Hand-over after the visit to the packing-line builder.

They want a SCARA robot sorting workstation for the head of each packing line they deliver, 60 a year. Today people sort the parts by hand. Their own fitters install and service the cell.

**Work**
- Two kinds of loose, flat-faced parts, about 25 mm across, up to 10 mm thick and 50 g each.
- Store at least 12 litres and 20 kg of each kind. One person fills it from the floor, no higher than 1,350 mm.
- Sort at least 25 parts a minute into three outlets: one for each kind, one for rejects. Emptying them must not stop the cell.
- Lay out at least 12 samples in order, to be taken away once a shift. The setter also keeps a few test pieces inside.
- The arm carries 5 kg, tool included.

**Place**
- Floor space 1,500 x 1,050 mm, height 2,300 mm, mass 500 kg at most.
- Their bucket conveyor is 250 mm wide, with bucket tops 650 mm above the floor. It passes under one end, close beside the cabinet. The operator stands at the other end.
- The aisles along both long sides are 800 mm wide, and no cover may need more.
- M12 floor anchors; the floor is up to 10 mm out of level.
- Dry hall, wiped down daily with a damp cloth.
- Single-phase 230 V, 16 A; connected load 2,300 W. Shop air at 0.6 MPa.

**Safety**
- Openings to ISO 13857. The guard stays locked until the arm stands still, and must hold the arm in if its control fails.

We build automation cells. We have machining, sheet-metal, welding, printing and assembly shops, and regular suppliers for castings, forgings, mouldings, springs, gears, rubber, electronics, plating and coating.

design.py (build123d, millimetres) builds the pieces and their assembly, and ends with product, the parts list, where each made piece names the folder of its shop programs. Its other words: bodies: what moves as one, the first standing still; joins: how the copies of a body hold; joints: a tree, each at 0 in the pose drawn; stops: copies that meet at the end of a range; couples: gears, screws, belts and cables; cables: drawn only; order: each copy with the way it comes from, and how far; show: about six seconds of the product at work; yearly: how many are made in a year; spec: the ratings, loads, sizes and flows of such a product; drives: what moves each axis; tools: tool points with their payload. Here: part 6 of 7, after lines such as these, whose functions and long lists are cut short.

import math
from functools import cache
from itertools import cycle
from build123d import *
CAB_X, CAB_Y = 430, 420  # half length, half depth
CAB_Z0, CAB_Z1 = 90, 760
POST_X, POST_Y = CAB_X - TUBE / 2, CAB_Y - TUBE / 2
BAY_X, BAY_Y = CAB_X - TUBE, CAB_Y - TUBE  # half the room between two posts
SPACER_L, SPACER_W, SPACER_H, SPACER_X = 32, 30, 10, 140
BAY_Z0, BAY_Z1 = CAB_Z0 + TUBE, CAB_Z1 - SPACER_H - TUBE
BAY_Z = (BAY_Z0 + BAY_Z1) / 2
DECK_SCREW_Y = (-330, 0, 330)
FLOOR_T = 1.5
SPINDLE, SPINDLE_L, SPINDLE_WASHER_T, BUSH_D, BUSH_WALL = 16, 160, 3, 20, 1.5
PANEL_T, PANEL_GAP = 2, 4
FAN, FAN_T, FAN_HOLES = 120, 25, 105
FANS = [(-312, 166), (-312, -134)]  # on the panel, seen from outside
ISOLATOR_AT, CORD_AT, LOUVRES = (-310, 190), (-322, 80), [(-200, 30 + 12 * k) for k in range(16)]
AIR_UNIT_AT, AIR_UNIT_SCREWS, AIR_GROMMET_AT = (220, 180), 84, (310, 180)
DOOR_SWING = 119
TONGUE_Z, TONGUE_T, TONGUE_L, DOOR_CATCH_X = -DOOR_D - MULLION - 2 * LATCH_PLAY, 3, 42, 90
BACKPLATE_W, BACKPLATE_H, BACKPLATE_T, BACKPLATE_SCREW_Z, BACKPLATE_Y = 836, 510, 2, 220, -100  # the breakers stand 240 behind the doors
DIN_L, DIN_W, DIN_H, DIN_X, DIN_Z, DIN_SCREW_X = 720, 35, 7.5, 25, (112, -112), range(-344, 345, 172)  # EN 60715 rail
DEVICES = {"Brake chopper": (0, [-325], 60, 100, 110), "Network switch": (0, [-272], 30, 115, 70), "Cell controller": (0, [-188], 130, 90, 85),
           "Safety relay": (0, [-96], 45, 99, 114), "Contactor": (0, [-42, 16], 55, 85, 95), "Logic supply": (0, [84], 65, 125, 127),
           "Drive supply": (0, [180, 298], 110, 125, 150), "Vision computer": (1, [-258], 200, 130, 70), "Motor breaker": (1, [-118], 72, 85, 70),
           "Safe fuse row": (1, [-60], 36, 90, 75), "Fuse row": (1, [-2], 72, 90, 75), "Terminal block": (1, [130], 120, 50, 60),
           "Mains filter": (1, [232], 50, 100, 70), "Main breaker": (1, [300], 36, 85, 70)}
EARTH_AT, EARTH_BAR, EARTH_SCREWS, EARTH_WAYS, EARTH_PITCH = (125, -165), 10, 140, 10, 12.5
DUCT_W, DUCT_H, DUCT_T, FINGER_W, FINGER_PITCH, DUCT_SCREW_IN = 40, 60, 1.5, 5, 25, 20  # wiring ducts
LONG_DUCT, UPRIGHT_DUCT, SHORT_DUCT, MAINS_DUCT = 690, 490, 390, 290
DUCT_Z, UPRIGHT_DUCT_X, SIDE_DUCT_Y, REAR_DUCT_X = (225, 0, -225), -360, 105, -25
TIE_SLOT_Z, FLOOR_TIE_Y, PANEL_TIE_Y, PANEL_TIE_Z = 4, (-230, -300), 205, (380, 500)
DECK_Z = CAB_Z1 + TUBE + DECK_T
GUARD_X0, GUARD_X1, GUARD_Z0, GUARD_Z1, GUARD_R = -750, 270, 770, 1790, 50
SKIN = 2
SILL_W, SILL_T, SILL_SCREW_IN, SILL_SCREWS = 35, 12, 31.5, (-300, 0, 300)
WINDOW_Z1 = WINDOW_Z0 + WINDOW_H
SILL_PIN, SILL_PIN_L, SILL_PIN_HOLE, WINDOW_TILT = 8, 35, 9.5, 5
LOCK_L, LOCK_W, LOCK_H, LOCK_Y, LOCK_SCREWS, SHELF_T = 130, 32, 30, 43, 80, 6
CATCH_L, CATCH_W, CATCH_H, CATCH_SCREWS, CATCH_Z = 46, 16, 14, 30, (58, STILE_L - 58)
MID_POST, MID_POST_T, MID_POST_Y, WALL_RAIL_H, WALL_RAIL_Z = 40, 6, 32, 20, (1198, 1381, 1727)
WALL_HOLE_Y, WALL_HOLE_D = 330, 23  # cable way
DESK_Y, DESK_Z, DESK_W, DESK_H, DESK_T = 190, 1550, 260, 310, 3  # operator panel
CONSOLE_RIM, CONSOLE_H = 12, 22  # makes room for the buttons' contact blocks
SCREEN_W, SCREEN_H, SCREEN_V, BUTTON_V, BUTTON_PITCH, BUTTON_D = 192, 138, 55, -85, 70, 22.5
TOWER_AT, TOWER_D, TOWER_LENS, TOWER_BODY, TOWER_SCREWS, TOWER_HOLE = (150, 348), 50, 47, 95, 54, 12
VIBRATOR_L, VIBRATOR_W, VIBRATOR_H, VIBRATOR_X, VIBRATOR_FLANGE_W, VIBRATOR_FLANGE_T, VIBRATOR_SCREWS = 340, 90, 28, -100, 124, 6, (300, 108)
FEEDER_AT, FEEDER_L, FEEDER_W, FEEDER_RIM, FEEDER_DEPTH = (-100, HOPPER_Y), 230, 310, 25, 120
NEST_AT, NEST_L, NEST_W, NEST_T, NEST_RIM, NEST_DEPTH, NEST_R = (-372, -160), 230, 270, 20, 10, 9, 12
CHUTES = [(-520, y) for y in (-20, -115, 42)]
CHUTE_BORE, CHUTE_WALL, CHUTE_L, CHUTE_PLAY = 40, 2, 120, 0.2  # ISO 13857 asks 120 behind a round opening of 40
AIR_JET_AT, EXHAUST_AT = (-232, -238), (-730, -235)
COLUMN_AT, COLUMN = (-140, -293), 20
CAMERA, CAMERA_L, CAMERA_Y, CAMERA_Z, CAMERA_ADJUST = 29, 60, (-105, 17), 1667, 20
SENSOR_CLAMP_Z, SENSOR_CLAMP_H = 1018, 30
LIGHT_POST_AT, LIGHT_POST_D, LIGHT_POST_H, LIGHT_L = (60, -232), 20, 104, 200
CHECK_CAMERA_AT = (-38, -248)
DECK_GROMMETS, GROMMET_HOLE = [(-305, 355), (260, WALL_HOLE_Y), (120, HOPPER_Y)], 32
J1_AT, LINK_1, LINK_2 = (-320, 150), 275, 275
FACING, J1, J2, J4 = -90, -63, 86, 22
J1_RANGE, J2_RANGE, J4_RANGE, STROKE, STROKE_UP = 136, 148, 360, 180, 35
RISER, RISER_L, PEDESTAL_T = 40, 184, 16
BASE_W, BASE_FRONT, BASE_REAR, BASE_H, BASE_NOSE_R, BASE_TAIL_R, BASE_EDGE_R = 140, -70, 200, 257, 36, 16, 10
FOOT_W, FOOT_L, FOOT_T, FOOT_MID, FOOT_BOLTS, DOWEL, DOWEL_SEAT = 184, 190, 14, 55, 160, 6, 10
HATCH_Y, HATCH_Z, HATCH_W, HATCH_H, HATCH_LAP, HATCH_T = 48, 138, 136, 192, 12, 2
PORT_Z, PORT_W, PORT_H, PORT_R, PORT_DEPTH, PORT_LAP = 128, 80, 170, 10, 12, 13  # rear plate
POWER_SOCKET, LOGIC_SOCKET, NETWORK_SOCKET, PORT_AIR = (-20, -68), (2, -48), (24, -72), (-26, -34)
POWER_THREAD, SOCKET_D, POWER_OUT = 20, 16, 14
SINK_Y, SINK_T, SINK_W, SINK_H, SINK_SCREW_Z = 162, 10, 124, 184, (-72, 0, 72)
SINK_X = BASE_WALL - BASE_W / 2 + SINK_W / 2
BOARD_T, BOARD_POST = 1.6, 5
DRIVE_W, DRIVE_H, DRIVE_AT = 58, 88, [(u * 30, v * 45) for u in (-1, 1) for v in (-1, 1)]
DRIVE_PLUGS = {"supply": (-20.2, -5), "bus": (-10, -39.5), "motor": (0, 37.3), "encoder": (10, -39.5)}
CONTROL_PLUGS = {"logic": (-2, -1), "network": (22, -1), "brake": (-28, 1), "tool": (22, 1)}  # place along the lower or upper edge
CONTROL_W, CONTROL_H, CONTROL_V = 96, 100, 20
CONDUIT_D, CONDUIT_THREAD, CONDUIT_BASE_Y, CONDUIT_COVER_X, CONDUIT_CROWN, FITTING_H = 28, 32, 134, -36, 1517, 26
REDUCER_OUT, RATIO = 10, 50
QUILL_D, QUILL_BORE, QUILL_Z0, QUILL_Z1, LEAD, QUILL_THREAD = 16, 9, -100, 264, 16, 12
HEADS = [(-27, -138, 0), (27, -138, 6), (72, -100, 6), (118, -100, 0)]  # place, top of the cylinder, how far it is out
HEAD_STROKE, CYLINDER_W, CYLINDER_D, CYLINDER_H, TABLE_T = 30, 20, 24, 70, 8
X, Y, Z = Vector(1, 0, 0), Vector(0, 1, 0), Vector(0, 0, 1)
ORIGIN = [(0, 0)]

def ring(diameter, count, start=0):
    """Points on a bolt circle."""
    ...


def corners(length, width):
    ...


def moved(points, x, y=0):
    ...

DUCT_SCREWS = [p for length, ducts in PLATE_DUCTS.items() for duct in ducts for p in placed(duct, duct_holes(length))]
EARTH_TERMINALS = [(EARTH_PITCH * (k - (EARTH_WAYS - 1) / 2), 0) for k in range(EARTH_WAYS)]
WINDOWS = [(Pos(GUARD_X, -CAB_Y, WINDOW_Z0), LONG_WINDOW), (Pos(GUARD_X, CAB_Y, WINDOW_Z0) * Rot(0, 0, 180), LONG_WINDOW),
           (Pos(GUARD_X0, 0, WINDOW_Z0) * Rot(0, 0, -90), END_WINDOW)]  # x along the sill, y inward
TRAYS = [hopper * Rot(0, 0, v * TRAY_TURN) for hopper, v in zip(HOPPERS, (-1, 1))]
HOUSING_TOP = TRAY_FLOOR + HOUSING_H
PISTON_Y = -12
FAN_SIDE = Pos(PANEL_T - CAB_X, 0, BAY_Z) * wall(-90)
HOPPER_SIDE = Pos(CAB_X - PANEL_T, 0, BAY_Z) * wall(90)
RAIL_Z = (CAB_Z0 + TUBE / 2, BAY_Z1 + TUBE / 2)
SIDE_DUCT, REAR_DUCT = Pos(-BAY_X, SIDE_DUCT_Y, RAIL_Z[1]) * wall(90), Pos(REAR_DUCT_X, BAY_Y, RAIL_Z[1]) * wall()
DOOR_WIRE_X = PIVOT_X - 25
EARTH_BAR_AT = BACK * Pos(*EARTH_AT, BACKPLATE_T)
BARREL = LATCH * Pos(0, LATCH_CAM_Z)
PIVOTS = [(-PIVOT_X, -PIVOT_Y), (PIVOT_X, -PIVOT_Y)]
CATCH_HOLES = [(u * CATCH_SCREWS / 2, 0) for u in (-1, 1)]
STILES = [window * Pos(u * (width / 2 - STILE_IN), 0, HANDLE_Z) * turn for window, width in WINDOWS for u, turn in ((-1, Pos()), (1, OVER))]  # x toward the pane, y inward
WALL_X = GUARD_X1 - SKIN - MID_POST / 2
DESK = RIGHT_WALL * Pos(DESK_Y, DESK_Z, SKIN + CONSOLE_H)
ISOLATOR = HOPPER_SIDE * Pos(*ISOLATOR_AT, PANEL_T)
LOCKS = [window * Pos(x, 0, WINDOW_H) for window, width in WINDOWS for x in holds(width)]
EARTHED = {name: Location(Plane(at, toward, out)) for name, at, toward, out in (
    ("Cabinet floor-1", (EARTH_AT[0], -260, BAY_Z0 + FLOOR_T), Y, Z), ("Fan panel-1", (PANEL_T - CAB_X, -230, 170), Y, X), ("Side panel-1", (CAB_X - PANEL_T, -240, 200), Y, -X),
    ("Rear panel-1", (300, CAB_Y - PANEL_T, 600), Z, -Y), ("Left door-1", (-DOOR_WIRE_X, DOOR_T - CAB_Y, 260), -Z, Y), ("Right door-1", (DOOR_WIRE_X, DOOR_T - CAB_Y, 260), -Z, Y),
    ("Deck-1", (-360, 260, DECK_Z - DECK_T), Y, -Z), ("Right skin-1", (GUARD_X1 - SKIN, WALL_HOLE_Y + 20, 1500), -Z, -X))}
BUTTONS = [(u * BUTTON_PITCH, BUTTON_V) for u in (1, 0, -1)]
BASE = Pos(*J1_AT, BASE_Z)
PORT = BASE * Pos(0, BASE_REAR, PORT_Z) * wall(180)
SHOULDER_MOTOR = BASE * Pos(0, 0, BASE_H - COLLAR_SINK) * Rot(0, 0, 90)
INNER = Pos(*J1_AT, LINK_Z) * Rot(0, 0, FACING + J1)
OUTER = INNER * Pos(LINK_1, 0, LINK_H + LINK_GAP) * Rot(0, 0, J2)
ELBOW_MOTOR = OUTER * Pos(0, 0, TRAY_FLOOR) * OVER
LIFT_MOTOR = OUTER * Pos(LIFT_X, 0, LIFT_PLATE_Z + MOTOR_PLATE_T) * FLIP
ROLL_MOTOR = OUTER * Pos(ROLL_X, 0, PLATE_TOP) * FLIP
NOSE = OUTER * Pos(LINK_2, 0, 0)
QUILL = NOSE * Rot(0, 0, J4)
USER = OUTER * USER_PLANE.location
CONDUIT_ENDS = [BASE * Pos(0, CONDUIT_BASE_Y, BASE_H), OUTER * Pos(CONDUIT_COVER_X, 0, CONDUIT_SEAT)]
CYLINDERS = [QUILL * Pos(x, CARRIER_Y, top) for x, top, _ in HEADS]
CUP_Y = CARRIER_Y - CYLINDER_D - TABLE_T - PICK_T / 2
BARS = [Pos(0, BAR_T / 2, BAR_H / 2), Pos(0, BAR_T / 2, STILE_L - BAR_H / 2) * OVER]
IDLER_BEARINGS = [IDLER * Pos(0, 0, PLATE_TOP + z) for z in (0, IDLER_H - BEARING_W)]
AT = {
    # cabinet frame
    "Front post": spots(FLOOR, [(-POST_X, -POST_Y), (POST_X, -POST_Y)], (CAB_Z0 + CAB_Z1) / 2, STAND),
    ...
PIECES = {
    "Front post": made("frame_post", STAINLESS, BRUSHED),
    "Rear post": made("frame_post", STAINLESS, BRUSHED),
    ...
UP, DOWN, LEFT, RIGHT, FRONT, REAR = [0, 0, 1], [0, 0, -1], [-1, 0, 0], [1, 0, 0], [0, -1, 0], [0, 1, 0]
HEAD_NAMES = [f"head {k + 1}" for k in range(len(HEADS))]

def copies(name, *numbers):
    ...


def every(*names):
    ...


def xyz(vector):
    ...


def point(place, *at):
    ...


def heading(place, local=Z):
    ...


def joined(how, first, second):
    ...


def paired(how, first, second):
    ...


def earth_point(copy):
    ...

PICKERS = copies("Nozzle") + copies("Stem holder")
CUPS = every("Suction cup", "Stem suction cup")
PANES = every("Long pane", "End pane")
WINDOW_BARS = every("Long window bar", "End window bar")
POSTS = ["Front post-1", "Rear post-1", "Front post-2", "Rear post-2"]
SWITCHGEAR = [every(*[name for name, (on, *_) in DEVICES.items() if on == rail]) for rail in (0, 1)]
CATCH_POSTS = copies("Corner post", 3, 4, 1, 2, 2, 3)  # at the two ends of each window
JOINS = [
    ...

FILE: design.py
    *joined("weld", copies("Side rail", 1, 3), POSTS[:2]), *joined("weld", copies("Side rail", 2, 4), POSTS[2:]),
    *joined("weld", copies("Frame spacer", 1, 3), ["Door rail-2", "Deck beam-1"]), *joined("weld", copies("Frame spacer", 2, 4), ["Rear rail-2", "Deck beam-2"]),
    *paired("weld", POSTS, copies("Deck beam") * 2), *joined("weld", copies("Cross beam"), copies("Deck beam")), *paired("weld", copies("Corner plate"), POSTS),
    *paired("weld", copies("Spindle bush"), copies("Corner plate")),
    *paired("weld", copies("Panel strip"), copies("Side rail", 1, 3, 2, 4) + copies("Rear rail")),
    *joined("weld", ["Cabinet floor-1"], ["Door rail-1", "Rear rail-1", *copies("Side rail", 1, 2)]),
    *paired("weld", copies("Corner post"), copies("Long skin", 2, 2, 1, 1)), *paired("weld", copies("Corner post"), ["Right skin-1", "Left skin-1", "Left skin-1", "Right skin-1"]),
    *joined("weld", ["Roof-1"], every("Long skin", "Left skin", "Right skin")), *paired("weld", copies("Hood strip"), copies("Long skin", 2, 1, 2, 1)),
    *joined("weld", copies("Wall rail"), ["Corner post-1"]), *joined("weld", every("Wall post", "Upper wall plate"), copies("Wall rail", 2, 3)),
    *joined("weld", copies("Cover strip"), copies("Wall rail", 1, 2)), ["Console-1", "Right skin-1", "weld"],
    *paired("weld", copies("Lock shelf"), CATCH_POSTS), *paired("weld", copies("Lock shelf"), copies("Long skin", 1, 1, 2, 2) + copies("Roof", 1, 1)),
    *joined("weld", ["Wall lip-1"], ["Right skin-1", "Corner post-4"]), *joined("weld", ["Partition-1"], ["Wall rail-1", "Corner post-1"]),
    *joined("weld", ["Hopper apron-1"], ["Wall lip-1", "Wall rail-1"]), *paired("press", copies("Rail plug"), copies("Wall rail", 2, 3)), *joined("weld", copies("Drop chute"), ["Deck-1"]),
    *paired("weld", every("Long sill", "End sill"), every("Long skin", "Left skin")),  # dressed flush for the windows
    *paired("weld", copies("Hopper back"), copies("Hopper bin")),
    *paired("weld", copies("Funnel plate"), [f"Hopper {part}-{k}" for k in (1, 2) for part in ("bin", "back", "bin", "bin")]),
    *joined("press", copies("Fan stud"), ["Fan panel-1"]), *joined("press", copies("Foot dowel"), ["Pedestal plate-1"]),
    *joined("press", copies("Backplate nut"), ["Backplate-1"]), *joined("press", every("Wall nut", "Wall bolt nut"), ["Right skin-1"]), *joined("press", copies("Roof nut"), ["Roof-1"]),
    *joined("press", copies("Console nut"), ["Console-1"]), *paired("press", copies("Sill pin"), copies("Long sill", 1, 1, 2, 2) + copies("End sill", 1, 1)),
    *paired("crimp", copies("Rivet nut M6"), [beam for beam in copies("Cross beam") for _ in DECK_SCREW_Y] + copies("Door rail", 1, 1, 2, 2)),
    *paired("crimp", copies("Rivet nut M4"), [tube for tube in copies("Door rail", 2, 2) + CATCH_POSTS * len(CATCH_Z) for _ in CATCH_HOLES]),
    *joined("glue", copies("Bearing outer ring"), ["Idler housing-1"]),  # medium-strength anaerobic retaining compound, in the masked seats
    *joined("press", copies("Bearing inner ring"), ["Idler shaft-1"]),  # a js5 push fit, located by the pulley's nose and the clip
    *joined("clamp", SWITCHGEAR[0], ["Mounting rail-1"]), *joined("clamp", SWITCHGEAR[1], ["Mounting rail-2"]),  # their spring clips hook on from the front
    *joined("clamp", every("Stop collar", "Tool hub"), ["Quill-1"]), *joined("glue", copies("Thermal pad"), ["Heat sink-1"]), ["Cord grip-1", "Side panel-1", "snap"],
    *paired("glue", WINDOW_BARS, [pane for pane in PANES for _ in BARS]),
    *[join for part in ("Stile foot", "Stile lug") for join in paired("weld", copies(part), [stile for stile in copies("Window stile") for _ in range(2)])],
    *paired("magnet", every("Window catch", "Upper window catch"), copies("Window stile") * len(CATCH_Z)),
    *paired("clamp", every("Contact block", "Isolator"), every("Emergency stop button", "Push button", "Isolator handle")),
    *joined("glue", copies("Wall clip"), ["Corner post-1"]), *paired("glue", copies("Tray backing"), copies("Feed tray")),
    ["Brake plug-1", "Lift motor-1", "glue"], ["Quill cap-1", "Arm cover-1", "glue"], ["Front guard-1", "Base-1", "glue"], ["Nest insert-1", "Nest-1", "rests"],
]


# ================================================================ motion
def hinge(name, on, moves, place, axis=UP, **more):
    return {"name": name, "type": "hinge", "on": on, "moves": moves, "at": point(place), "axis": axis, **more}


JOINTS = [
    # The four ranges are the bare arm's; in the cell the controller's zones keep arm and tool off deck, column and guard, and if they fail the framed windows must take the blow, for which they have yet to be sized anew
    hinge("shoulder", "frame", "inner link", INNER, range=[-J1_RANGE - J1, J1_RANGE - J1]),
    hinge("elbow", "inner link", "outer link", OUTER, range=[-J2_RANGE - J2, J2_RANGE - J2]),
    hinge("roll", "outer link", "spline nut", NOSE, range=[-J4_RANGE - J4, J4_RANGE - J4]),
    {"name": "lift", "type": "slide", "on": "spline nut", "moves": "quill", "at": point(NOSE), "axis": UP, "range": [STROKE_UP - STROKE, STROKE_UP]},
    *[{"name": name, "type": "slide", "on": "quill", "moves": name, "at": point(cylinder, 0, PISTON_Y, -CYLINDER_H / 2), "axis": DOWN, "range": [-out, HEAD_STROKE - out]}
      for name, cylinder, (_, _, out) in zip(HEAD_NAMES, CYLINDERS, HEADS)],
    hinge("shoulder rotor", "frame", "shoulder rotor", SHOULDER_MOTOR),
    hinge("elbow rotor", "outer link", "elbow rotor", ELBOW_MOTOR),
    hinge("screw nut", "outer link", "screw nut", NOSE * Pos(0, 0, HOUSING_TOP)),
    hinge("lift rotor", "outer link", "lift rotor", LIFT_MOTOR),
    hinge("idler", "outer link", "idler", IDLER_BEARINGS[0]),
    hinge("roll rotor", "outer link", "roll rotor", ROLL_MOTOR),
    hinge("left door", "frame", "left door", Pos(*PIVOTS[0], BAY_Z), DOWN, range=[0, DOOR_SWING], after={"latch": 90}, holds_by="hand"),
    hinge("right door", "frame", "right door", Pos(*PIVOTS[1], BAY_Z), range=[0, DOOR_SWING], after={"latch": 90}, holds_by="hand"),
    hinge("latch", "left door", "latch", BARREL, FRONT, range=[0, 90], holds_by=["Door latch-1", "Latch barrel-1"]),
]
STOPS = [
    {"joint": "lift", "at": STROKE_UP, "between": ["Stop collar-1", "Spline nut-1"]},
    {"joint": "lift", "at": STROKE_UP - STROKE, "between": ["Stop collar-2", "Screw nut-1"]},
    *[{"joint": name, "at": end - out, "between": [f"Head table-{k + 1}", f"Head cylinder-{k + 1}"]} for k,
        (name, (_, _, out)) in enumerate(zip(HEAD_NAMES, HEADS)) for end in (0, HEAD_STROKE)],
    *[{"joint": f"{side.lower()} door", "at": at, "between": [f"{side} door-1", f"{stop}-{k}"]} for k, side in ((1, "Left"), (2, "Right")) for at,
        stop in ((0, "Door catch"), (DOOR_SWING, "Front post"))],
    *[{"joint": "latch", "at": at, "between": ["Latch barrel-1", "Door latch-1"]} for at in (0, 90)],
]

COUPLES = [
    {"follows": "shoulder rotor", "drive": "shoulder", "ratio": -RATIO, "between": ["Shoulder wave generator-1", "Shoulder flexspline-1"], "unit": True},
    {"follows": "elbow rotor", "drive": "elbow", "ratio": RATIO, "between": ["Elbow wave generator-1", "Elbow flexspline-1"], "unit": True},
    # The controller adds the roll's turns to the screw nut's, so that the quill keeps its height; only the lift's share is coupled
    {"follows": "screw nut", "drive": "lift", "ratio": -360 / LEAD, "between": ["Screw nut-1", "Quill-1"], "unit": True},
    {"follows": "lift rotor", "drive": "screw nut", "between": ["Lift pulley-1", "Large pulley-3"], "belt": "Lift belt-1"},
    {"follows": "idler", "drive": "roll", "between": ["Small pulley-2", "Large pulley-2"], "belt": "Spline belt-1"},
    {"follows": "roll rotor", "drive": "idler", "between": ["Small pulley-1", "Large pulley-1"], "belt": "Roll belt-1"},
]
DRIVES = [
    {"joint": "shoulder", "by": ["Shoulder motor-1", "Shoulder rotor-1"], "rated": 48, "peak": 127, "speed": 450},
    {"joint": "elbow", "by": ["Elbow motor-1", "Elbow rotor-1"], "rated": 24, "peak": 70, "speed": 450},
    {"joint": "lift", "by": ["Lift motor-1", "Lift rotor-1"], "rated": 200, "peak": 600, "speed": 800, "brake": True, "with": "roll"},
    {"joint": "roll", "by": ["Roll motor-1", "Roll rotor-1"], "rated": 2, "peak": 5.8, "speed": 5400},
    *[{"joint": name, "by": [f"Head cylinder-{k + 1}", f"Head table-{k + 1}"], "rated": 33, "peak": 39, "speed": 300} for k, name in enumerate(HEAD_NAMES)],
]


def reach(x, y, tool):
    """The joints that bring the quill over a point, with the row of heads at that heading."""
    dx, dy = x - J1_AT[0], y - J1_AT[1]
    elbow = 2 * math.degrees(math.acos(math.hypot(dx, dy) / (LINK_1 + LINK_2)))
    inner = math.degrees(math.atan2(dy, dx)) - elbow / 2
    return {"shoulder": round(inner - FACING - J1, 1), "elbow": round(elbow - J2, 1), "roll": round(tool - inner - elbow - J4, 1)}


def heads(*strokes):
    return {name: stroke * HEAD_STROKE - out for name, stroke, (_, _, out) in zip(HEAD_NAMES, strokes, HEADS)}


def over_chutes(a, b):
    """Two heads, each over the chute of its part."""
    (x, first), (_, second) = CHUTES[:2]
    return reach(x - CUP_Y, (first + second + HEADS[a - 1][0] + HEADS[b - 1][0]) / 2, -90)


PICK_LIFT, DROP_LIFT = -24, 10
SHOW = [
    {"move": {**reach(NEST_AT[0] + 40, NEST_AT[1] + 60, -30), "lift": STROKE_UP - 1, **heads(0, 0, 0, 0)}, "seconds": 0.6},
    {"move": reach(FEEDER_AT[0] - 45, FEEDER_AT[1] + 20, 0), "seconds": 0.7},
    {"move": {"lift": PICK_LIFT, **heads(1, 1, 0, 0)}, "seconds": 0.4},
    {"move": {"lift": STROKE_UP - 1, **heads(0, 0, 0, 0)}, "seconds": 0.4},
    {"move": reach(FEEDER_AT[0] - 10, FEEDER_AT[1] - 10, 120), "seconds": 0.7},
    {"move": {"lift": PICK_LIFT, **heads(0, 0, 1, 1)}, "seconds": 0.4},
    {"move": {"lift": STROKE_UP - 1, **heads(0, 0, 0, 0)}, "seconds": 0.4},
    {"move": reach(FEEDER_AT[0] - 70, FEEDER_AT[1] - 10, 0), "seconds": 0.5},
    {"move": over_chutes(1, 3), "seconds": 0.8},
    {"move": {"lift": DROP_LIFT, **heads(1, 0, 1, 0)}, "seconds": 0.3},
    {"move": {**over_chutes(2, 4), **heads(0, 1, 0, 1)}, "seconds": 0.4},
    {"move": {"lift": STROKE_UP - 1, **heads(0, 0, 0, 0)}, "seconds": 0.4},
    {"move": {"shoulder": 0, "elbow": 0, "roll": 0, "lift": 0}, "light": True, "seconds": 0.6},
]


# ================================================================ order of assembly
def put(what, way=UP, travel=100):
    return [{"put": what, "from": way, "travel": travel}]


def fit(name, *numbers, travel=100, local=Z):
    """Copies that come along their own axis; those that come the same way go in one step."""
    ways = {}
    for k in numbers or range(1, len(AT[name]) + 1):
        ways.setdefault(tuple(heading(AT[name][k - 1], local)), []).append(f"{name}-{k}")
    return [step for way, what in ways.items() for step in put(what, list(way), travel)]


def screw(name, *numbers):
    """Screws come from their own length away."""
    return fit(name, *numbers, travel=float(PIECES[name]["bought"].split("x")[-1]) + 2)


def reach_in(what, *moves):
    return [{"put": what, "path": [list(move) for move in moves]}]


def aside(name, first, *steps):
    return [{"group": name, "steps": [{"put": first}, *[step for some in steps for step in some]]}]


def bring(name, way=UP, travel=100):
    return put([f"@{name}"], way, travel)


def earth(copy, parts=(0, 1, 2)):
    """The stud (0) is welded on before the coat; lug (1) and nut (2) come after it."""
    return [step for k in parts for step in put([earth_point(copy)[k]], heading(EARTHED[copy]), 14)]


def servo(joint):
    return every(f"{joint} motor", f"{joint} encoder", f"{joint} rotor")


def bearing(k):
    return copies("Bearing outer ring", k) + copies("Bearing inner ring", k)


def span(first, count):
    return range(first, first + count)


def foot(k):
    u, v = corners(2, 2)[k - 1]
    return [*aside(f"foot {k}", copies("Anchor plate", k), fit("Levelling spindle", k), fit("Foot column", k, travel=SPINDLE_L), fit("Lock plate", k)), *bring(f"foot {k}", DOWN),
            *[step for part in ("washer", "nut") for step in reach_in(copies(f"Spindle {part}", k), (0, 0, 40), (0, -100 * v, 0), (150 * u, 0, 0))]]


def rail_duct(copy, place, first):
    """A duct and its screws come in through the open side, under their rail."""
    way = heading(place, Z * 80), (0, 0, -200), heading(place, Z * -300)
    return [*reach_in([copy], *way), *reach_in(copies("Duct screw", *span(first, 3)), *way)]


def hopper(k):
    funnel = [step for n in span(4 * k - 3, 4) for step in put(copies("Funnel plate", n), heading(AT["Funnel plate"][n - 1]), 60)]
    return [*aside(f"hopper {k}", copies("Hopper bin", k), put(copies("Hopper back", k), RIGHT), funnel), *bring(f"hopper {k}", UP, 300)]


def feed_tray(k):
    bolts = span(2 * k - 1, 2)
    return [*aside(f"tray {k}", copies("Feed tray", k), put(copies("Tray backing", k), DOWN), put(copies("Feed gate", k)), screw("Gate bolt", *bolts), fit("Gate nut", *bolts, travel=20)),
            *bring(f"tray {k}")]


def stile(k):
    toward, pair = heading(STILES[k - 1], X), span(2 * k - 1, 2)
    return aside(f"stile {k}", copies("Window stile", k), put(copies("Stile foot", *pair) + copies("Stile lug", *pair), toward))


def window(k):
    place, bars, sides = WINDOWS[k][0], WINDOW_BARS[2 * k:2 * k + 2], span(2 * k + 1, 2)
    out, inward = heading(place, -Y), heading(place, Y)
    return [*[step for n in sides for step in stile(n)],
            *aside(f"window {k + 1}", [PANES[k]], put(bars[:1], DOWN), put(bars[1:]), *[bring(f"stile {n}", inward) for n in sides],
                   screw("Stile screw, thread lock", *span(8 * k + 1, 8)), put(copies("Lock actuator", *sides), inward), screw("Actuator screw, thread lock", *span(4 * k + 1, 4)),
                   put(copies("Window handle", *sides), out), screw("Handle screw", *span(4 * k + 1, 4))),
            {"put": [f"@window {k + 1}"], "turn": {"at": point(place), "axis": heading(place, X), "angle": WINDOW_TILT},
             "path": [[0, 0, SILL_PIN_L - SILL_T], heading(place, Y * -100)]}]


def head(k):
    toward = heading(QUILL, -Y)
    return [*aside(f"head {k}", copies("Head cylinder", k) + copies("Head table", k), fit("Speed controller", 2 * k - 1, 2 * k, travel=20), put([PICKERS[k - 1]], toward),
                   screw("Head screw, thread lock", 2 * k - 1, 2 * k), put([CUPS[k - 1]], DOWN, 20)), *bring(f"head {k}", toward), *screw("Cylinder screw, thread lock", 2 * k - 1, 2 * k)]


FRAME_STEPS = [
    {"put": POSTS}, *put(["Door rail-1"], FRONT), *put(["Rear rail-1"], REAR), *put(["Side rail-1"], LEFT), *put(["Side rail-2"], RIGHT), *put(["Cabinet floor-1"], UP, 700),
    *earth("Cabinet floor-1", [0]),
    *put(every("Mullion", "Backplate upright")), *put(["Door rail-2"]), *put(["Rear rail-2"]), *put(copies("Side rail", 3, 4)), *fit("Panel strip"), *put(copies("Frame spacer")),
    *put(copies("Deck beam")), *put(copies("Cross beam")),
    *put(copies("Spindle bush"), DOWN), *put(copies("Corner plate"), DOWN), *earth("Cabinet floor-1", [1, 2]), *fit("Rivet nut M6", travel=20), *fit("Rivet nut M4", *span(1, 4), travel=20),
    *[step for k in span(1, 4) for step in foot(k)],
    *rail_duct("Short duct-2", SIDE_DUCT, len(DUCT_SCREWS) + 1), *rail_duct("Rear duct-1", REAR_DUCT, len(DUCT_SCREWS) + 4), *fit("Tie mount", *span(1, 4), travel=20),
    *fit("Door catch"), *screw("Door catch screw"),
]
FROM_CABINET = (0, 0, -200), (0, -300, 0)
DECK_STEPS = [
    *aside("deck", ["Deck-1"], fit("Drop chute", travel=CHUTE_L), earth("Deck-1")), *bring("deck"), *screw("Deck screw"), *fit("Deck grommet"), *fit("Exhaust valve"), *put(every("Feeder", "Feeder rim"), UP, 150),
    *screw("Feeder screw, thread lock"),
    *fit("Hopper cheek"), *screw("Stand screw"), *fit("Vibrator"), *screw("Vibrator screw, thread lock"), *[step for k in (1, 2) for step in feed_tray(k)], *screw("Tray screw, thread lock"),
    *hopper(1), *hopper(2), *screw("Hopper bolt, thread lock"), *fit("Hopper nut", travel=20), *fit("Nest"), *screw("Nest screw"), *fit("Nest insert"),
    *put(every("Air jet foot", "Air jet")), *fit("Check camera"), *screw("Sensor foot screw"), *fit("Light post"), *fit("Camera column"),
    *reach_in(copies("Post screw", 1, 2), *FROM_CABINET),
    *fit("Bar light"), *screw("Light screw"),
    *aside("fixture", ["Fixture arm-1"], fit("Fixture plate"), screw("Fixture screw"), fit("Fixture cap"), fit("Fixture lip"), screw("Ledge screw")), *bring("fixture"),
    *reach_in(copies("Post screw", 3, 4), *FROM_CABINET),
    *aside("sensor", ["Sensor clamp-1"], put(["Level sensor-1"], DOWN), screw("Level sensor screw")), *bring("sensor", UP, 800), *screw("Clamp screw"),
]
BASE_STEPS = [
    *put(copies("Riser")), *aside("pedestal", ["Pedestal plate-1"], fit("Foot dowel"), put(["Junction box-1"], DOWN), screw("Junction screw")), *bring("pedestal"),
    *aside("electronics", ["Heat sink-1"], fit("Board post"), fit("Thermal pad"), fit("Drive board"), fit("Controller board"), screw("Board screw")),
    *aside("connectors", ["Connector plate-1"], fit("Air union", 1), fit("Union nut", 1), fit("Logic socket"), fit("Network socket"), fit("Socket nut", 1, 2),
           fit("Base socket"), fit("Power socket nut"), fit("Backup cell"), screw("Cell case screw"), fit("Cell case nut")),
    *aside("shoulder drive", ["Shoulder flange-1"], put(["Motor seal-1"], DOWN), put(servo("Shoulder"), DOWN), screw("Shoulder motor screw, thread lock"),
        fit("Shoulder wave generator"), screw("Shoulder set screw, thread lock")),
    *aside("base", ["Base-1"], fit("Conduit fitting", 1), reach_in(["Conduit nut-1"], (0, 0, -60), (0, HATCH_Y - CONDUIT_BASE_Y, 0), (-BASE_W, 0, 0)),
           reach_in(["@electronics"], (0, HATCH_Y - SINK_Y, 0), (-2 * BASE_W, 0, 0)), screw("Heat sink screw"),
           bring("connectors", REAR), screw("Connector plate screw"), bring("shoulder drive", UP, 150), fit("Shoulder seal"), put(every("Shoulder reducer", "Shoulder flexspline")),
           screw("Shoulder case screw, thread lock"), fit("Shoulder buffer"), put(["Front guard-1"], FRONT)),
    *bring("base"), *screw("Foot bolt"), *fit("Base cover"), *screw("Base cover screw"), *fit("Inner link"), *screw("Shoulder output screw, thread lock"),
]
ARM_STEPS = [
    *aside("elbow drive", servo("Elbow"), fit("Elbow wave generator"), screw("Elbow set screw, thread lock")),
    # Each endless belt goes over one pulley on the bench; the other pulley enters its loop from its open side, and the plate's slots then tension it
    *aside("pinion", ["Small pulley-2"], put(["Spline belt-1"], DOWN)), *aside("lift pulley", ["Lift pulley-1"], put(["Lift belt-1"])),
    *aside("idler housing", ["Roll motor plate-2"], fit("Idler housing"), screw("Idler screw, thread lock")),
    # The idler shaft stands with its foot on the anvil, and each bearing is pressed on by its inner ring: no force goes through the balls
    *aside("idler", ["Idler shaft-1"], fit("Large pulley", 1), screw("Pulley screw, thread lock", *span(1, 4)), put(["Roll belt-1"]), bring("pinion"),
           screw("Pulley set screw, thread lock", 3, 4), put(bearing(1)), bring("idler housing"), put(bearing(2)), fit("Idler clip", local=-X)),
    *aside("roll drive", ["Roll motor plate-1"], put(servo("Roll")), screw("Roll motor screw, thread lock"), put(["Small pulley-1"], DOWN), screw("Pulley set screw, thread lock", 1, 2)),
    *aside("lift drive", ["Lift motor plate-1"], put(servo("Lift")), screw("Lift motor screw, thread lock"), bring("lift pulley", DOWN), screw("Lift set screw, thread lock"),
           fit("Brake post"), put(every("Lift brake", "Brake disc"), DOWN), screw("Brake screw, thread lock"), fit("Brake plug")),
    *aside("screw", ["Nut housing-1"], put(every("Screw nut ring", "Screw nut")), screw("Ring screw, thread lock", *span(5, 4)), fit("Large pulley", 3),
        screw("Pulley screw, thread lock", *span(9, 4))),
    *aside("panel", ["User panel-1"], fit("Brake button"), fit("Brake button nut"), fit("Air union", 2), fit("Tool socket"), fit("Union nut", 2, 3)),
    *aside("cover", ["Arm cover-1"], bring("panel", heading(USER)), screw("User panel screw"), fit("Status lamp"), fit("Socket nut", 3), fit("Conduit fitting", 2),
        fit("Conduit nut", 2, travel=16), fit("Quill cap")),
    *aside("tool", ["Tool plate-1"], fit("Tool hub"), screw("Hub screw, thread lock"), put(["Carrier-1"], DOWN), screw("Carrier screw, thread lock"), fit("Ejector"), screw("Ejector screw"),
           *[head(k) for k in span(1, len(HEADS))], fit("Valve block"), screw("Valve block screw")),
    *aside("outer link", ["Outer link-1"], put(["Motor seal-2"]), bring("elbow drive"), screw("Elbow motor screw, thread lock"), fit("Elbow seal"),
        put(every("Elbow reducer", "Elbow flexspline"), DOWN), screw("Elbow case screw, thread lock"),
           fit("Elbow buffer"), fit("Lift post"), fit("Roll post"),
           put(every("Spline nut ring", "Spline nut")), screw("Ring screw, thread lock", *span(1, 4)), fit("Large pulley", 2), screw("Pulley screw, thread lock", *span(5, 4)),
           bring("idler"), bring("roll drive"), screw("Motor plate screw, thread lock", *span(5, 8)),
           bring("lift drive"), bring("screw"), screw("Housing screw, thread lock"), screw("Motor plate screw, thread lock", *span(1, 4)),
           put(["Quill-1"], DOWN, 300), put(["Stop collar-1"], DOWN), put(["Stop collar-2"]), screw("Collar screw"), fit("Rear cover post"), fit("Front cover post"),
           bring("tool", DOWN), screw("Hub set screw, thread lock"), screw("Hub clamp screw, thread lock")),
    *bring("outer link"), *reach_in(copies("Elbow output screw, thread lock"), (0, 0, -80), (-300, 0, 0)),
    # Motors and brake are plugged in while the cover is held above the quill on its service loop; then the loop is coiled over the elbow motor, and the cover lowered
    *bring("cover", UP, 250), *screw("Cover screw"), *fit("Quill head"),
]
GUARD_STEPS = [
    *aside("cameras", ["Camera beam-1"], put(copies("Camera bracket"), DOWN), screw("Bracket screw"), put(copies("Camera"), DOWN), screw("Camera screw")), *bring("cameras"),
    *screw("Beam screw"),
    *aside("console", ["Console-1"], fit("Console nut")), *aside("roof", ["Roof-1"], fit("Roof nut")),
    *aside("right wall", ["Right skin-1"], fit("Wall nut"), fit("Wall bolt nut"), bring("console", RIGHT), earth("Right skin-1", [0])),
    *aside("guard", copies("Corner post"), put(["Left skin-1"], LEFT), bring("right wall", RIGHT), put(copies("Wall rail"), LEFT), screw("Wall rail bolt"),
           put(every("Wall post", "Cover strip"), LEFT), screw("Wall post bolt"), put(["Upper wall plate-1"], LEFT), put(every("Wall lip", "Partition"), LEFT), put(["Hopper apron-1"], LEFT),
           put(["Long skin-1"], FRONT), put(["Long skin-2"], REAR), put(every("Long sill", "End sill"), DOWN), put(copies("Lock shelf")), bring("roof"), put(copies("Hood strip"), RIGHT, 300),
           *[reach_in([part], (-16, 0, 0), (0, -DESK_W / 2, 0), (100, 0, 0)) for part in earth_point("Right skin-1")[1:]],
           fit("Rivet nut M4", *span(5, 24), travel=20), fit("Sill pin", travel=30), fit("Rail grommet"), fit("Rail plug", travel=20),
           put(["Lower wall plate-1"], LEFT), screw("Wall plate screw"), fit("Wall clip", travel=20),
           put(["Sight pane-1"], LEFT), put(["Sight frame-1"], LEFT), screw("Sight screw"),
           *[reach_in(copies("Window switch", k + 1), (0, 0, -60), heading(lock, Y * -100)) for k, lock in enumerate(LOCKS)], screw("Window switch screw, thread lock"),
           fit("Window catch"), fit("Upper window catch"), screw("Catch screw")),
    *bring("guard", UP, 1200), *[step for k, (place, _) in enumerate(WINDOWS) for step in reach_in(copies("Sill screw", *span(3 * k + 1, 3)), (0, 0, 60), heading(place, Y * -100))],
    *screw("Roof screw"), *put(["Hood-1"], RIGHT, 300), *screw("Hood screw"),
    *aside("operator panel", ["Operator plate-1"], fit("Touch panel"), screw("Touch panel screw"), fit("Emergency stop button"), fit("Push button"), fit("Button nut", 1, 2, 3),
           fit("Contact block", local=-Z)),
    *bring("operator panel", RIGHT), *screw("Operator plate screw"),
    *fit("Roof grommet"), *put(every("Tower stem", "Green lens", "Yellow lens", "Red lens")), *screw("Tower screw"), *[step for k in range(len(WINDOWS)) for step in window(k)],
]
PANEL_STEPS = [
    *aside("switchgear", ["Backplate-1"], fit("Backplate nut"), fit("Mounting rail"), screw("Rail screw"), fit("Long duct"), fit("Short duct", 1), fit("Mains duct"), fit("Upright duct"),
           screw("Duct screw", *span(1, len(DUCT_SCREWS))), *[put([device], RIGHT, DIN_L + 100) for rail in SWITCHGEAR for device in rail], fit("Earth bar"), screw("Earth screw")),
    *reach_in(["@switchgear"], (0, -20, 0), (-900, 0, 0)), *screw("Backplate screw"),
    *aside("left door", ["Left door-1"], earth("Left door-1"), put(every("Door latch", "Latch barrel"), FRONT), screw("Latch screw, thread lock")),
    *aside("right door", ["Right door-1"], earth("Right door-1")), *put(copies("Pivot washer"), FRONT), *bring("left door", FRONT), *bring("right door", FRONT),
    *reach_in(["Latch tongue-1"], (0, TONGUE_T + 0.2, 0), (-60, 0, 0), (0, 100, 0), (-CAB_X, 0, 0)), *reach_in(["Tongue screw, thread lock-1"], (0, 100, 0), (-CAB_X - 50, 0, 0)),
    *[step for k, (v, u) in enumerate(corners(2, 2)) for step in reach_in(copies("Pivot screw, thread lock", k + 1), (0, 0, -60 * v), (0, 100, 0), (200 * u, 0, 0))],
    *aside("fans", ["Fan panel-1"], earth("Fan panel-1"), fit("Fan stud", local=-Z), fit("Cabinet fan"), fit("Fan nut"), fit("Inlet grommet", 1, 2), fit("Tie mount", 5, 6)),
    *bring("fans", LEFT),
    *aside("side", ["Side panel-1"], fit("Air unit nut"), earth("Side panel-1"), fit("Isolator handle"), fit("Button nut", 4), fit("Isolator", local=-Z), fit("Cord grip"),
           fit("Inlet grommet", 3), fit("Air unit"), screw("Air unit screw")), *bring("side", RIGHT, 80),
    *aside("rear", ["Rear panel-1"], earth("Rear panel-1")), *bring("rear", REAR), *screw("Panel screw"),
]

# ================================================================ cables and tubes but for the conduit
BLACK_CABLE, GREY_CABLE, MOTOR_CABLE, DATA_CABLE, EARTH_WIRE, AIR_TUBE, CLEAR_TUBE = "black rubber", "grey plastic", "orange plastic", "purple plastic", "green plastic", "blue plastic", "clear"
BEND = 4  # diameters
LOOM_HIGH, LOOM_MIDDLE, LOOM_LOW = (BAY_Z + z for z in DUCT_Z)
PLATE_FACE_Y, TRUNK_Y, TRUNK_Z = BACKPLATE_Y - BACKPLATE_T, BAY_Y - DUCT_H / 2, RAIL_Z[1]  # the trunk: the ducts on the left and the rear rail
LANES = cycle([(height, off) for off in (-3, 3, -9, 9) for height in range(12, 49, 6)])  # places in a duct's section, from its floor and from its middle
ARM_HOLE, WALL_HOLE, FEED_HOLE = DECK_GROMMETS


def on(place, *points):
    return [tuple((place * Pos(*p)).position) for p in points]


def run(body, points, d):
    """Straight runs between the points, with round bends."""
    at = [Vector(*p) for p in points]
    ways = [(b - a).normalized() for a, b in zip(at, at[1:])]
    through = [(at[0], ways[0])]
    for corner, a, b in zip(at[1:], ways, ways[1:]):
        back = BEND * d * math.tan(math.radians(a.get_angle(b)) / 2)
        through += [(corner - a * back, a), (corner + b * back, b)]
    return [[body, xyz(p), xyz(v)] for p, v in through + [(at[-1], ways[-1])]]


def cable(d, finish, *stretches):
    return {"d": d, "finish": finish, "through": [p for stretch in stretches for p in stretch]}


def fixed(d, finish, points, body="frame"):
    return cable(d, finish, run(body, points, d))


def terminal(name, gap, row, copy=1):
    """On the upper (1) or lower (-1) face of a device, so many of the duct's gaps from the one at its middle: its x and z, and the duct's z."""
    rail, places, _, height, _ = DEVICES[name]
    x = FINGER_PITCH * (round((DIN_X + places[copy - 1]) / FINGER_PITCH) + gap)
    return x, BAY_Z + DIN_Z[rail] + row * height / 2, BAY_Z + DUCT_Z[rail + (row < 0)]


def in_ducts(start, level, lane):
    """From a terminal into the duct beside it, and by the upright duct to another level."""
    (x, z, duct_z), y, off = start, PLATE_FACE_Y - lane[0], lane[1]
    return [(x, y, z), (x, y, duct_z + off), *[(UPRIGHT_DUCT_X + off, y, turn + off) for turn in (duct_z, level) if level != duct_z]]


def jumper(d, finish, a, b, lane=None):
    lane = lane or next(LANES)
    points = in_ducts(a, b[2], lane) + in_ducts(b, b[2], lane)[::-1]
    return fixed(d, finish, points[::3] if a[::2] == b[::2] else points)


def in_trunk(lane):
    """A lane's x in the side duct, its y in the rear duct, and its z in both."""
    return UPRIGHT_DUCT_X + lane[1], TRUNK_Y - lane[1], TRUNK_Z + 0.75 * (lane[0] - DUCT_H / 2)


def along_side(start, lane):
    """From a terminal up the upright duct and out of the side duct's rear end."""
    x, _, z = in_trunk(lane)
    return [*in_ducts(start, z - lane[1], lane), (x, SIDE_DUCT_Y + SHORT_DUCT / 2 + 15, z)]


def along_rear(start, end_x, lane=None):
    """On through the rear duct, and out of its right end."""
    lane = lane or next(LANES)
    x, y, z = in_trunk(lane)
    return [*along_side(start, lane)[:-1], (x, y, z), (end_x, y, z)]


def to_arm(d, finish, start, dx, dy, *points, lane=None):
    """Up through the grommet behind the arm's base."""
    lead, (x, y) = along_side(start, lane or next(LANES)), (ARM_HOLE[0] + dx, ARM_HOLE[1] + dy)
    return fixed(d, finish, [*lead, (x, y, lead[-1][2]), (x, y, DECK_Z + 18), *points])


def to_socket(d, finish, start, dx, dy, socket, lane=None):
    x, y, height = on(PORT, (*socket, HATCH_T + 12))[0]
    return to_arm(d, finish, start, dx, dy, (x, y + 34, height - 46), (x, y + 34, height), (x, y, height), lane=lane)


def over_plate(start, x, z):
    """Out of the top of the upper duct."""
    lane = next(LANES)
    return in_ducts(start, LOOM_HIGH, lane) + in_ducts((x, z, LOOM_HIGH), LOOM_HIGH, lane)[::-1]


def on_deck(d, finish, start, dx, dy, *points):
    """Up through the grommet between the trays, and on along the deck."""
    x, y, z = FEED_HOLE[0] + dx, FEED_HOLE[1] + dy, TRUNK_Z - dy
    return fixed(d, finish, [*over_plate(start, 5 * FINGER_PITCH + dx, z), (x, y, z), (x, y, DECK_Z + 18), *points])


def up_wall(d, finish, lead, dx, dy, *points):
    """From the rear duct up behind the partition and through the wall's rails."""
    x, y = WALL_HOLE[0] + dx, WALL_HOLE[1] + dy
    return fixed(d, finish, [*lead, (x, y, lead[-1][2]), (x, y, DECK_Z + 100), (WALL_X + dx, y, DECK_Z + 300), *points])


def in_wall(d, finish, start, dx, dy, *points):
    return up_wall(d, finish, along_rear(start, TRUNK_END), dx, dy, *points)


TRUNK_END, SIDE_X = REAR_DUCT_X + UPRIGHT_DUCT / 2 + 6, BAY_X - 10
MAINS_IN, ISOLATOR_IN, ISOLATOR_OUT = on(HOPPER_SIDE, (*CORD_AT, PANEL_T)) + on(ISOLATOR, (CORD_AT[0] - ISOLATOR_AT[0], -30, -52), (12, -30, -26))
POWER_IN = on(PORT, (POWER_SOCKET[0], POWER_SOCKET[1] - 32, HATCH_T + POWER_OUT))[0]
AIR_PORT = on(PORT, (*PORT_AIR, HATCH_T + 8))[0]
AIR_WAYS = ring(9, 5) + ORIGIN  # three tubes and three leads, side by side in the air unit's grommet


def to_air_unit(way, z):
    """From the rear duct's level down to the side panel's grommet, and outside to the unit's end."""
    (u, v), out = moved(AIR_WAYS, *AIR_GROMMET_AT)[way], 22 + 4 * way
    return [(SIDE_X, u, z), (SIDE_X, u, BAY_Z + v), *on(HOPPER_SIDE, (u, v, out), (AIR_UNIT_AT[0] + 33, v, out))]


def air_line(way, *points):
    """From the air unit along the back of the rear duct; a point without a z keeps the duct's."""
    z = TRUNK_Z + 5 * way
    return fixed(4, CLEAR_TUBE, [*to_air_unit(way, z)[::-1], (TRUNK_END + 70, BAY_Y - 8, z), (REAR_DUCT_X - UPRIGHT_DUCT / 2, BAY_Y - 8, z), *[(*p, z)[:3] for p in points]])


def earth_wire(way, *points):
    """From the bar down into the lowest duct; a point of one number lies in that duct, one of two (x, z) in the wire's own plane."""
    x, y, z = on(EARTH_BAR_AT, (*EARTH_TERMINALS[way], EARTH_BAR))[0]
    out = y - 14 - 3.2 * way
    return [(x, y, z), (x, out, z), (x, out, LOOM_LOW), *[p if len(p) == 3 else (p[0], out, (*p, LOOM_LOW)[1]) for p in points]]


def earth_trunk(way):
    """By the upright duct and the side duct."""
    x, z = UPRIGHT_DUCT_X - 14, TRUNK_Z + 4 * way
    return earth_wire(way, (x,), (x, z), (x, TRUNK_Y - 16, z))


def to_lug(copy):
    return on(EARTHED[copy], (40, 0, 8), (5, 0, 2))


def to_door(way, side, u):
    """Through two tie mounts on the floor, with a loop at the hinge."""
    x, low = u * DOOR_WIRE_X, BAY_Z0 + FLOOR_T + TIE_SLOT_Z
    drop = x - 2 * u * FINGER_PITCH
    lug = [[f"{side.lower()} door", point(EARTHED[f"{side} door-1"], 5, 0, 2), UP]]
    return cable(3, EARTH_WIRE, run("frame", earth_wire(way, (drop,), (drop, low), (x, FLOOR_TIE_Y[0] + 30, low), (x, 90 - CAB_Y, low)), 3), lug)


def fuse(way):
    return terminal("Fuse row", way % 3 - 1 + 0.2 * (way // 3 - 1), 1)


def safe_fuse(way):
    return terminal("Safe fuse row", (0.2, 0, -0.2, -0.8, -1)[way], 1)


EARTH_WIRES = [
    fixed(3, EARTH_WIRE, earth_trunk(0) + to_lug("Deck-1")),
    *[up_wall(3, EARTH_WIRE, [*lead, (TRUNK_END, *lead[-1][1:])], -5.5, -2, (WALL_X - 5.5, WALL_HOLE_Y - 2, 1410), *to_lug("Right skin-1")) for lead in [earth_trunk(1)]],
    *[fixed(3, EARTH_WIRE, [*lead, (TRUNK_END, *lead[-1][1:]), (TRUNK_END + 30, TRUNK_Y, BAY_Z1 - 50), *to_lug("Rear panel-1")]) for lead in [earth_trunk(2)]],
    fixed(3, EARTH_WIRE, earth_wire(3, (-POST_X,), *to_lug("Fan panel-1"))),
    to_door(4, "Left", -1),
    fixed(3, EARTH_WIRE, earth_wire(5, (EARTH_AT[0] + EARTH_PITCH / 2, LOOM_LOW - DUCT_W), *to_lug("Cabinet floor-1"))),
    to_door(6, "Right", 1),
    fixed(3, EARTH_WIRE, earth_wire(7, (POST_X,), *to_lug("Side panel-1"))),
    *[fixed(3, EARTH_WIRE, earth_wire(8, (x,), (x, z))) for x, z, _ in [terminal("Mains filter", 1, -1)]],
    fixed(3, EARTH_WIRE, earth_wire(9, (POST_X - 12,), (POST_X - 12, LOOM_MIDDLE - 10), (POST_X - 12, ISOLATOR_AT[0], LOOM_MIDDLE - 10), (POST_X - 12, ISOLATOR_AT[0], ISOLATOR_IN[2]))),
]
CABINET_CABLES = [
    fixed(9, BLACK_CABLE, [MAINS_IN, (ISOLATOR_IN[0], *MAINS_IN[1:]), ISOLATOR_IN]),
    fixed(8, BLACK_CABLE, [*in_ducts(terminal("Main breaker", -0.1, 1), LOOM_MIDDLE, (36, 0)), (ISOLATOR_OUT[0], PLATE_FACE_Y - 36, LOOM_MIDDLE), (*ISOLATOR_OUT[:2], LOOM_MIDDLE),
                           ISOLATOR_OUT]),
    jumper(6, BLACK_CABLE, terminal("Main breaker", 0, -1), terminal("Mains filter", 0, -1), (14, 4)),
    jumper(6, BLACK_CABLE, terminal("Mains filter", 0, 1), terminal("Terminal block", 2, 1), (14, -4)),
    jumper(6, BLACK_CABLE, terminal("Terminal block", 1, 1), terminal("Drive supply", -1, -1), (24, 0)),
    jumper(6, BLACK_CABLE, terminal("Terminal block", 0, 1), terminal("Drive supply", -1, -1, 2), (44, 0)),
    jumper(5, BLACK_CABLE, terminal("Terminal block", -1, 1), terminal("Logic supply", 1, -1), (24, 0)),
    *EARTH_WIRES,
    *[jumper(8, BLACK_CABLE, terminal("Drive supply", 0.1, 1, k), terminal("Contactor", -0.1, 1), (10 * k + 4, 0)) for k in (1, 2)],
    jumper(9, BLACK_CABLE, terminal("Contactor", -0.1, -1), terminal("Contactor", 0.1, -1, 2), (14, 0)),
    jumper(9, BLACK_CABLE, terminal("Contactor", -0.85, -1, 2), terminal("Motor breaker", 0.85, 1), (46, 0)),
    jumper(6, BLACK_CABLE, terminal("Motor breaker", -1, 1), terminal("Brake chopper", 0, -1)),
    jumper(5, GREY_CABLE, terminal("Logic supply", 0, 1), terminal("Contactor", 1, 1)),
    jumper(5, GREY_CABLE, terminal("Contactor", 0.2, -1, 2), safe_fuse(0)),
    jumper(6, GREY_CABLE, terminal("Logic supply", 1, 1), fuse(0)),
    jumper(3, BLACK_CABLE, terminal("Safety relay", -0.2, -1), terminal("Cell controller", 2, -1)),
    *[jumper(4, GREY_CABLE, fuse(k + 1), terminal(name, 0, row))
      for k, (name, row) in enumerate((("Safety relay", -1), ("Cell controller", -1), ("Network switch", -1), ("Vision computer", 1)))],
    jumper(4, GREY_CABLE, safe_fuse(2), terminal("Cell controller", 1, -1)),
    *[jumper(3, BLACK_CABLE, terminal("Safety relay", 0.2, -1), terminal("Contactor", gap, -1, k)) for k, gap in ((1, 1), (2, -1.2))],
    jumper(5, DATA_CABLE, terminal("Network switch", 0.2, -1), terminal("Cell controller", -1, -1)),
    jumper(5, DATA_CABLE, terminal("Network switch", -0.2, -1), terminal("Vision computer", -3, 1)),
    *[fixed(3, BLACK_CABLE, [*lead[:-1], (x, y, z), (x, y, BAY_Z1 - 45), *on(FAN_SIDE, (-y, v + 50 if v > 0 else 200, -TIE_SLOT_Z), (-y, v, -TIE_SLOT_Z), (u + FAN / 2, v, -TIE_SLOT_Z))])
      for way, (u, v), y in zip((5, 7), FANS, (PANEL_TIE_Y + FINGER_PITCH, PANEL_TIE_Y)) for lead in [along_side(fuse(way), next(LANES))] for x, _, z in lead[-1:]],
    *[fixed(3, BLACK_CABLE, lead + to_air_unit(way, lead[-1][2]))
      for way, start in ((3, safe_fuse(3)), (4, terminal("Cell controller", -2, -1))) for lead in [along_rear(start, TRUNK_END + 70)]],
    to_arm(12, BLACK_CABLE, terminal("Motor breaker", 0.36, 1), POWER_IN[0] - ARM_HOLE[0], 6, (*POWER_IN[:2], POWER_IN[2] - 25), POWER_IN, lane=(30, 0)),
    to_socket(4, GREY_CABLE, fuse(6), -9, 3, LOGIC_SOCKET), to_socket(4, GREY_CABLE, safe_fuse(4), -6, 7, LOGIC_SOCKET),
    to_socket(6, DATA_CABLE, terminal("Network switch", 0.1, 1), -7, -5, NETWORK_SOCKET),
    air_line(0, ARM_HOLE, (*ARM_HOLE, DECK_Z + 12), (AIR_PORT[0] + 20, AIR_PORT[1] + 24, DECK_Z + 55), (AIR_PORT[0] + 20, AIR_PORT[1] + 24, AIR_PORT[2] - 30),
             (AIR_PORT[0], AIR_PORT[1] + 24, AIR_PORT[2]), AIR_PORT),
    air_line(2, (8 - BAY_X, BAY_Y - 8), (8 - BAY_X, BACKPLATE_Y), (24 - BAY_X, EXHAUST_AT[1] + 40, CAB_Z1 - SPACER_H / 2), (24 - BAY_X, EXHAUST_AT[1], CAB_Z1 - SPACER_H / 2),
             (EXHAUST_AT[0] + 7, EXHAUST_AT[1], CAB_Z1 - SPACER_H / 2)),
]

LANE_Y, LOW, PLINTH = -300, DECK_Z + 3, RISER + PEDESTAL_T  # the leads of the deck's front lie along LANE_Y


def to_front(d, finish, start, dx, dy, lane, *points):
    x = FEED_HOLE[0] + dx
    return on_deck(d, finish, start, dx, dy, (x - 40 - lane, FEED_HOLE[1] - 30, DECK_Z + 18), (x - 40 - lane, FEED_HOLE[1] - 90, LOW), (x - 20 - lane, LIGHT_POST_AT[1], LOW), *points)


def to_camera(k):
    """Up a slot of the column."""
    u, (x, y) = (1, -1)[k], COLUMN_AT
    slot, side = (x + u * 7.5, y) if k == 0 else (x, y + 7.5), (x + 50 + 8 * k, CAMERA_Y[k], CAMERA_Z + CAMERA_L - 10)
    approach = [] if k == 0 else [(x + 60, y + 10, LOW), (x + 45, y + 45, LOW), (x, y + 45, LOW)]
    away = [(side[0], y, side[2])] if k == 0 else [(x, y + 60, side[2]), (side[0], y + 60, side[2])]
    return to_front(4, BLACK_CABLE, terminal("Network switch", -0.2 * k, 1), -6 + 4 * k, -3 - 4 * k, 5 * k, (FEED_HOLE[0] - 30, y + 10 * k, LOW), *approach, (*slot, LOW),
        (*slot, side[2]), *away, side, (x + CAMERA / 2, *side[1:]))


def to_sensor(start, dx, dy, lane, *points):
    return to_front(3, BLACK_CABLE, start, dx, dy, -lane, (FEED_HOLE[0] - 20, LANE_Y - 20 - lane, LOW), *points)


def switch_lead(k, side):
    """From a socket in the back of a window's lock, into the cell."""
    return on(LOCKS[k], *[(20 * side, LOCK_Y + LOCK_W / 2 + out, -LOCK_H / 2) for out in (0, 30)])


SWITCH_CHAIN, EAVES_Z, WALL_IN = (1, 0, 5, 4, 3, 2), WINDOW_Z1 + 14, -CONSOLE_H - SKIN - MID_POST / 2
FEEDER_PLUG = (FEEDER_AT[0] + FEEDER_L / 2 - 15, FEEDER_AT[1] + 60, DECK_Z - FEEDER_DEPTH + 30)

CELL_CABLES = [
    *[fixed(d, finish, [*over_plate(start, 2 * FINGER_PITCH, z + dz), (2 * FINGER_PITCH, y, z + dz), (x, y, z + dz)])
      for d, finish, start, dz in ((6, GREY_CABLE, safe_fuse(1), 0), (5, DATA_CABLE, terminal("Network switch", 0, 1), 16)) for x, y, z in [FEEDER_PLUG]],
    *[on_deck(4, BLACK_CABLE, terminal("Cell controller", 2 + 0.2 * v, 1), 6, 3 * v, *on(tray, (VIBRATOR_X - 100, -v * (VIBRATOR_W / 2 + 30), 18),
        (VIBRATOR_X - 100, -v * VIBRATOR_W / 2, 18))) for tray, v in zip(TRAYS, (-1, 1))],
    to_camera(0), to_camera(1),
    to_sensor(terminal("Network switch", 0.2, 1), 2, -7, 0, (CHECK_CAMERA_AT[0] + 45, LANE_Y - 20, LOW), (CHECK_CAMERA_AT[0] + 45, CHECK_CAMERA_AT[1], DECK_Z + 12),
        (CHECK_CAMERA_AT[0] + 15, CHECK_CAMERA_AT[1], DECK_Z + 12)),
    to_sensor(terminal("Cell controller", 1, 1), 2, 1, 8, (COLUMN_AT[0] - 40, LANE_Y - 28, LOW), (COLUMN_AT[0] - 40, COLUMN_AT[1], LOW), (COLUMN_AT[0] - 7.5, COLUMN_AT[1], LOW),
              (COLUMN_AT[0] - 7.5, COLUMN_AT[1], SENSOR_CLAMP_Z - 7), (COLUMN_AT[0] - 30, COLUMN_AT[1], SENSOR_CLAMP_Z - 7)),
    to_front(3, BLACK_CABLE, terminal("Cell controller", 1.2, 1), -2, 1, -14, (FEED_HOLE[0] - 20, LIGHT_POST_AT[1] - 40, LOW), (LIGHT_POST_AT[0] + 5, LIGHT_POST_AT[1] - 40, LOW),
        (LIGHT_POST_AT[0] + 5, LIGHT_POST_AT[1] - 11, LOW + 30),
             (LIGHT_POST_AT[0] + 5, LIGHT_POST_AT[1] - 11, DECK_Z + LIGHT_POST_H)),
    *[air_line(1, (x, y), (x, y, DECK_Z + 18), *on(BASE, (120, 190, 18 - PLINTH), (120, FOOT_MID + 60, 3 - PLINTH), (120, FOOT_MID - 20, 3 - PLINTH), (102, FOOT_MID - 55, 3 - PLINTH)),
               (J1_AT[0] + 102, AIR_JET_AT[1] + 190, LOW), (AIR_JET_AT[0], AIR_JET_AT[1] + 110, DECK_Z + 18), (AIR_JET_AT[0], AIR_JET_AT[1] + 12, DECK_Z + 18))
      for x, y in moved([ARM_HOLE], 9, -4)],
    to_arm(4, BLACK_CABLE, terminal("Cell controller", -2, 1), 2, -8, *on(BASE, (110, 180, 18 - PLINTH), (110, FOOT_MID + 35, 18 - PLINTH), (-50, FOOT_MID + 35, 18 - PLINTH))),
    fixed(3, BLACK_CABLE, on(BASE, (-50, FOOT_MID + 5, 18 - PLINTH), (98, FOOT_MID + 5, 18 - PLINTH), (98, FOOT_MID - 40, 3 - PLINTH))
          + [(J1_AT[0] + 98, AIR_JET_AT[1] + 80, LOW), (J1_AT[0] + 98, AIR_JET_AT[1] + 40, DECK_Z + 18), (J1_AT[0] + 98, AIR_JET_AT[1] + 12, DECK_Z + 18)]),
    in_wall(4, BLACK_CABLE, terminal("Cell controller", -1, 1), -5, 4, (WALL_X - 5, WALL_HOLE_Y + 4, EAVES_Z + 6), (*TOWER_AT, EAVES_Z + 6), (*TOWER_AT, GUARD_Z1 + 52)),
    in_wall(5, DATA_CABLE, terminal("Network switch", -0.1, 1), 0, -6, *on(DESK, (WALL_HOLE_Y - DESK_Y - 6, SCREEN_V, WALL_IN), (50, SCREEN_V, WALL_IN - 2), (50, SCREEN_V, DESK_T - 28))),
    *[in_wall(4, GREY_CABLE, terminal(name, gap, 1), dx, dy, (WALL_X + dx, WALL_HOLE_Y + dy, DESK_Z + BUTTON_V - 42 - 5 * k),
        (WALL_X + dx, DESK_Y + u, DESK_Z + BUTTON_V - 42 - 5 * k), (WALL_X + dx, DESK_Y + u, DESK_Z + BUTTON_V - 21))
      for k, ((name, gap, dx, dy), (u, _)) in enumerate(zip((("Safety relay", -0.15, 5, -2), ("Safety relay", 0, 0, 0), ("Cell controller", 0, 5, 3)), BUTTONS))],
    in_wall(4, BLACK_CABLE, terminal("Safety relay", 0.2, 1), 0, 7, (WALL_X, WALL_HOLE_Y + 7, EAVES_Z + 2), (WALL_X - 60, WALL_HOLE_Y - 10, EAVES_Z + 2),
            *switch_lead(SWITCH_CHAIN[-1], -1)[::-1]),
    *[fixed(4, BLACK_CABLE, switch_lead(a, -1) + switch_lead(b, 1)[::-1]) for a, b in zip(SWITCH_CHAIN, SWITCH_CHAIN[1:])],
    to_socket(3, BLACK_CABLE, terminal("Safety relay", 0.8, 1), -4, 3, LOGIC_SOCKET, (18, 15)),  # the STOP line
    *[fixed(3, BLACK_CABLE, lead + to_air_unit(5, lead[-1][2])) for lead in [along_rear(terminal("Safety relay", -0.3, 1), TRUNK_END + 70, (24, 15))]],  # the dump valve's monitor
]

PLUG_Y = SINK_Y - SINK_T / 2 - BOARD_POST - BOARD_T - 9  # the tops of the drives' plugs, in the base
CONTROL_Y = SINK_Y + SINK_T / 2 + BOARD_POST + BOARD_T + 3
SOCKET_Y, POWER_Z = BASE_REAR + HATCH_T - 10, PORT_Z + POWER_SOCKET[1]
BUNDLE = ring(16, 8) + ORIGIN  # the conduit's lines, along and across its arch
LOOP_X0, LOOP_X1, LOOP_Y, LOOP_TOP = -22, 45, 42, 134  # the service loop under the cover
SIGNAL_LOOP_Y, POWER_LOOP_Y, AIR_LOOP_Y = 80, 20, -20  # where the service loops of the connector plate turn back, on the base's floor
ARCH_FROM, ARCH_TO = ((end * Pos(0, 0, FITTING_H)).position for end in CONDUIT_ENDS)
ARCH_ALONG = Vector(ARCH_TO.X - ARCH_FROM.X, ARCH_TO.Y - ARCH_FROM.Y).normalized()
ARCH_ACROSS = Z.cross(ARCH_ALONG)


def drive_plug(k, name, y=PLUG_Y):
    (x, z), (u, v) = DRIVE_AT[k], DRIVE_PLUGS[name]
    return (SINK_X + x + u, y, HATCH_Z + z + v)


def on_controller(u, v):
    return (SINK_X - u, CONTROL_Y, HATCH_Z + CONTROL_V + v)


def control_plug(name):
    u, edge = CONTROL_PLUGS[name]
    return on_controller(u, edge * CONTROL_H / 2)


def arch(a=0, b=0):
    """From the base's fitting over the crown to the cover's."""
    side, crown = ARCH_ACROSS * b, (ARCH_FROM + ARCH_TO) / 2 + ARCH_ALONG * 8
    return [["frame", xyz(ARCH_FROM + ARCH_ALONG * a + side), UP], ["inner link", xyz(Vector(crown.X, crown.Y, CONDUIT_CROWN - a) + side), xyz(ARCH_ALONG)],
            ["outer link", xyz(ARCH_TO - ARCH_ALONG * a + side), DOWN]]
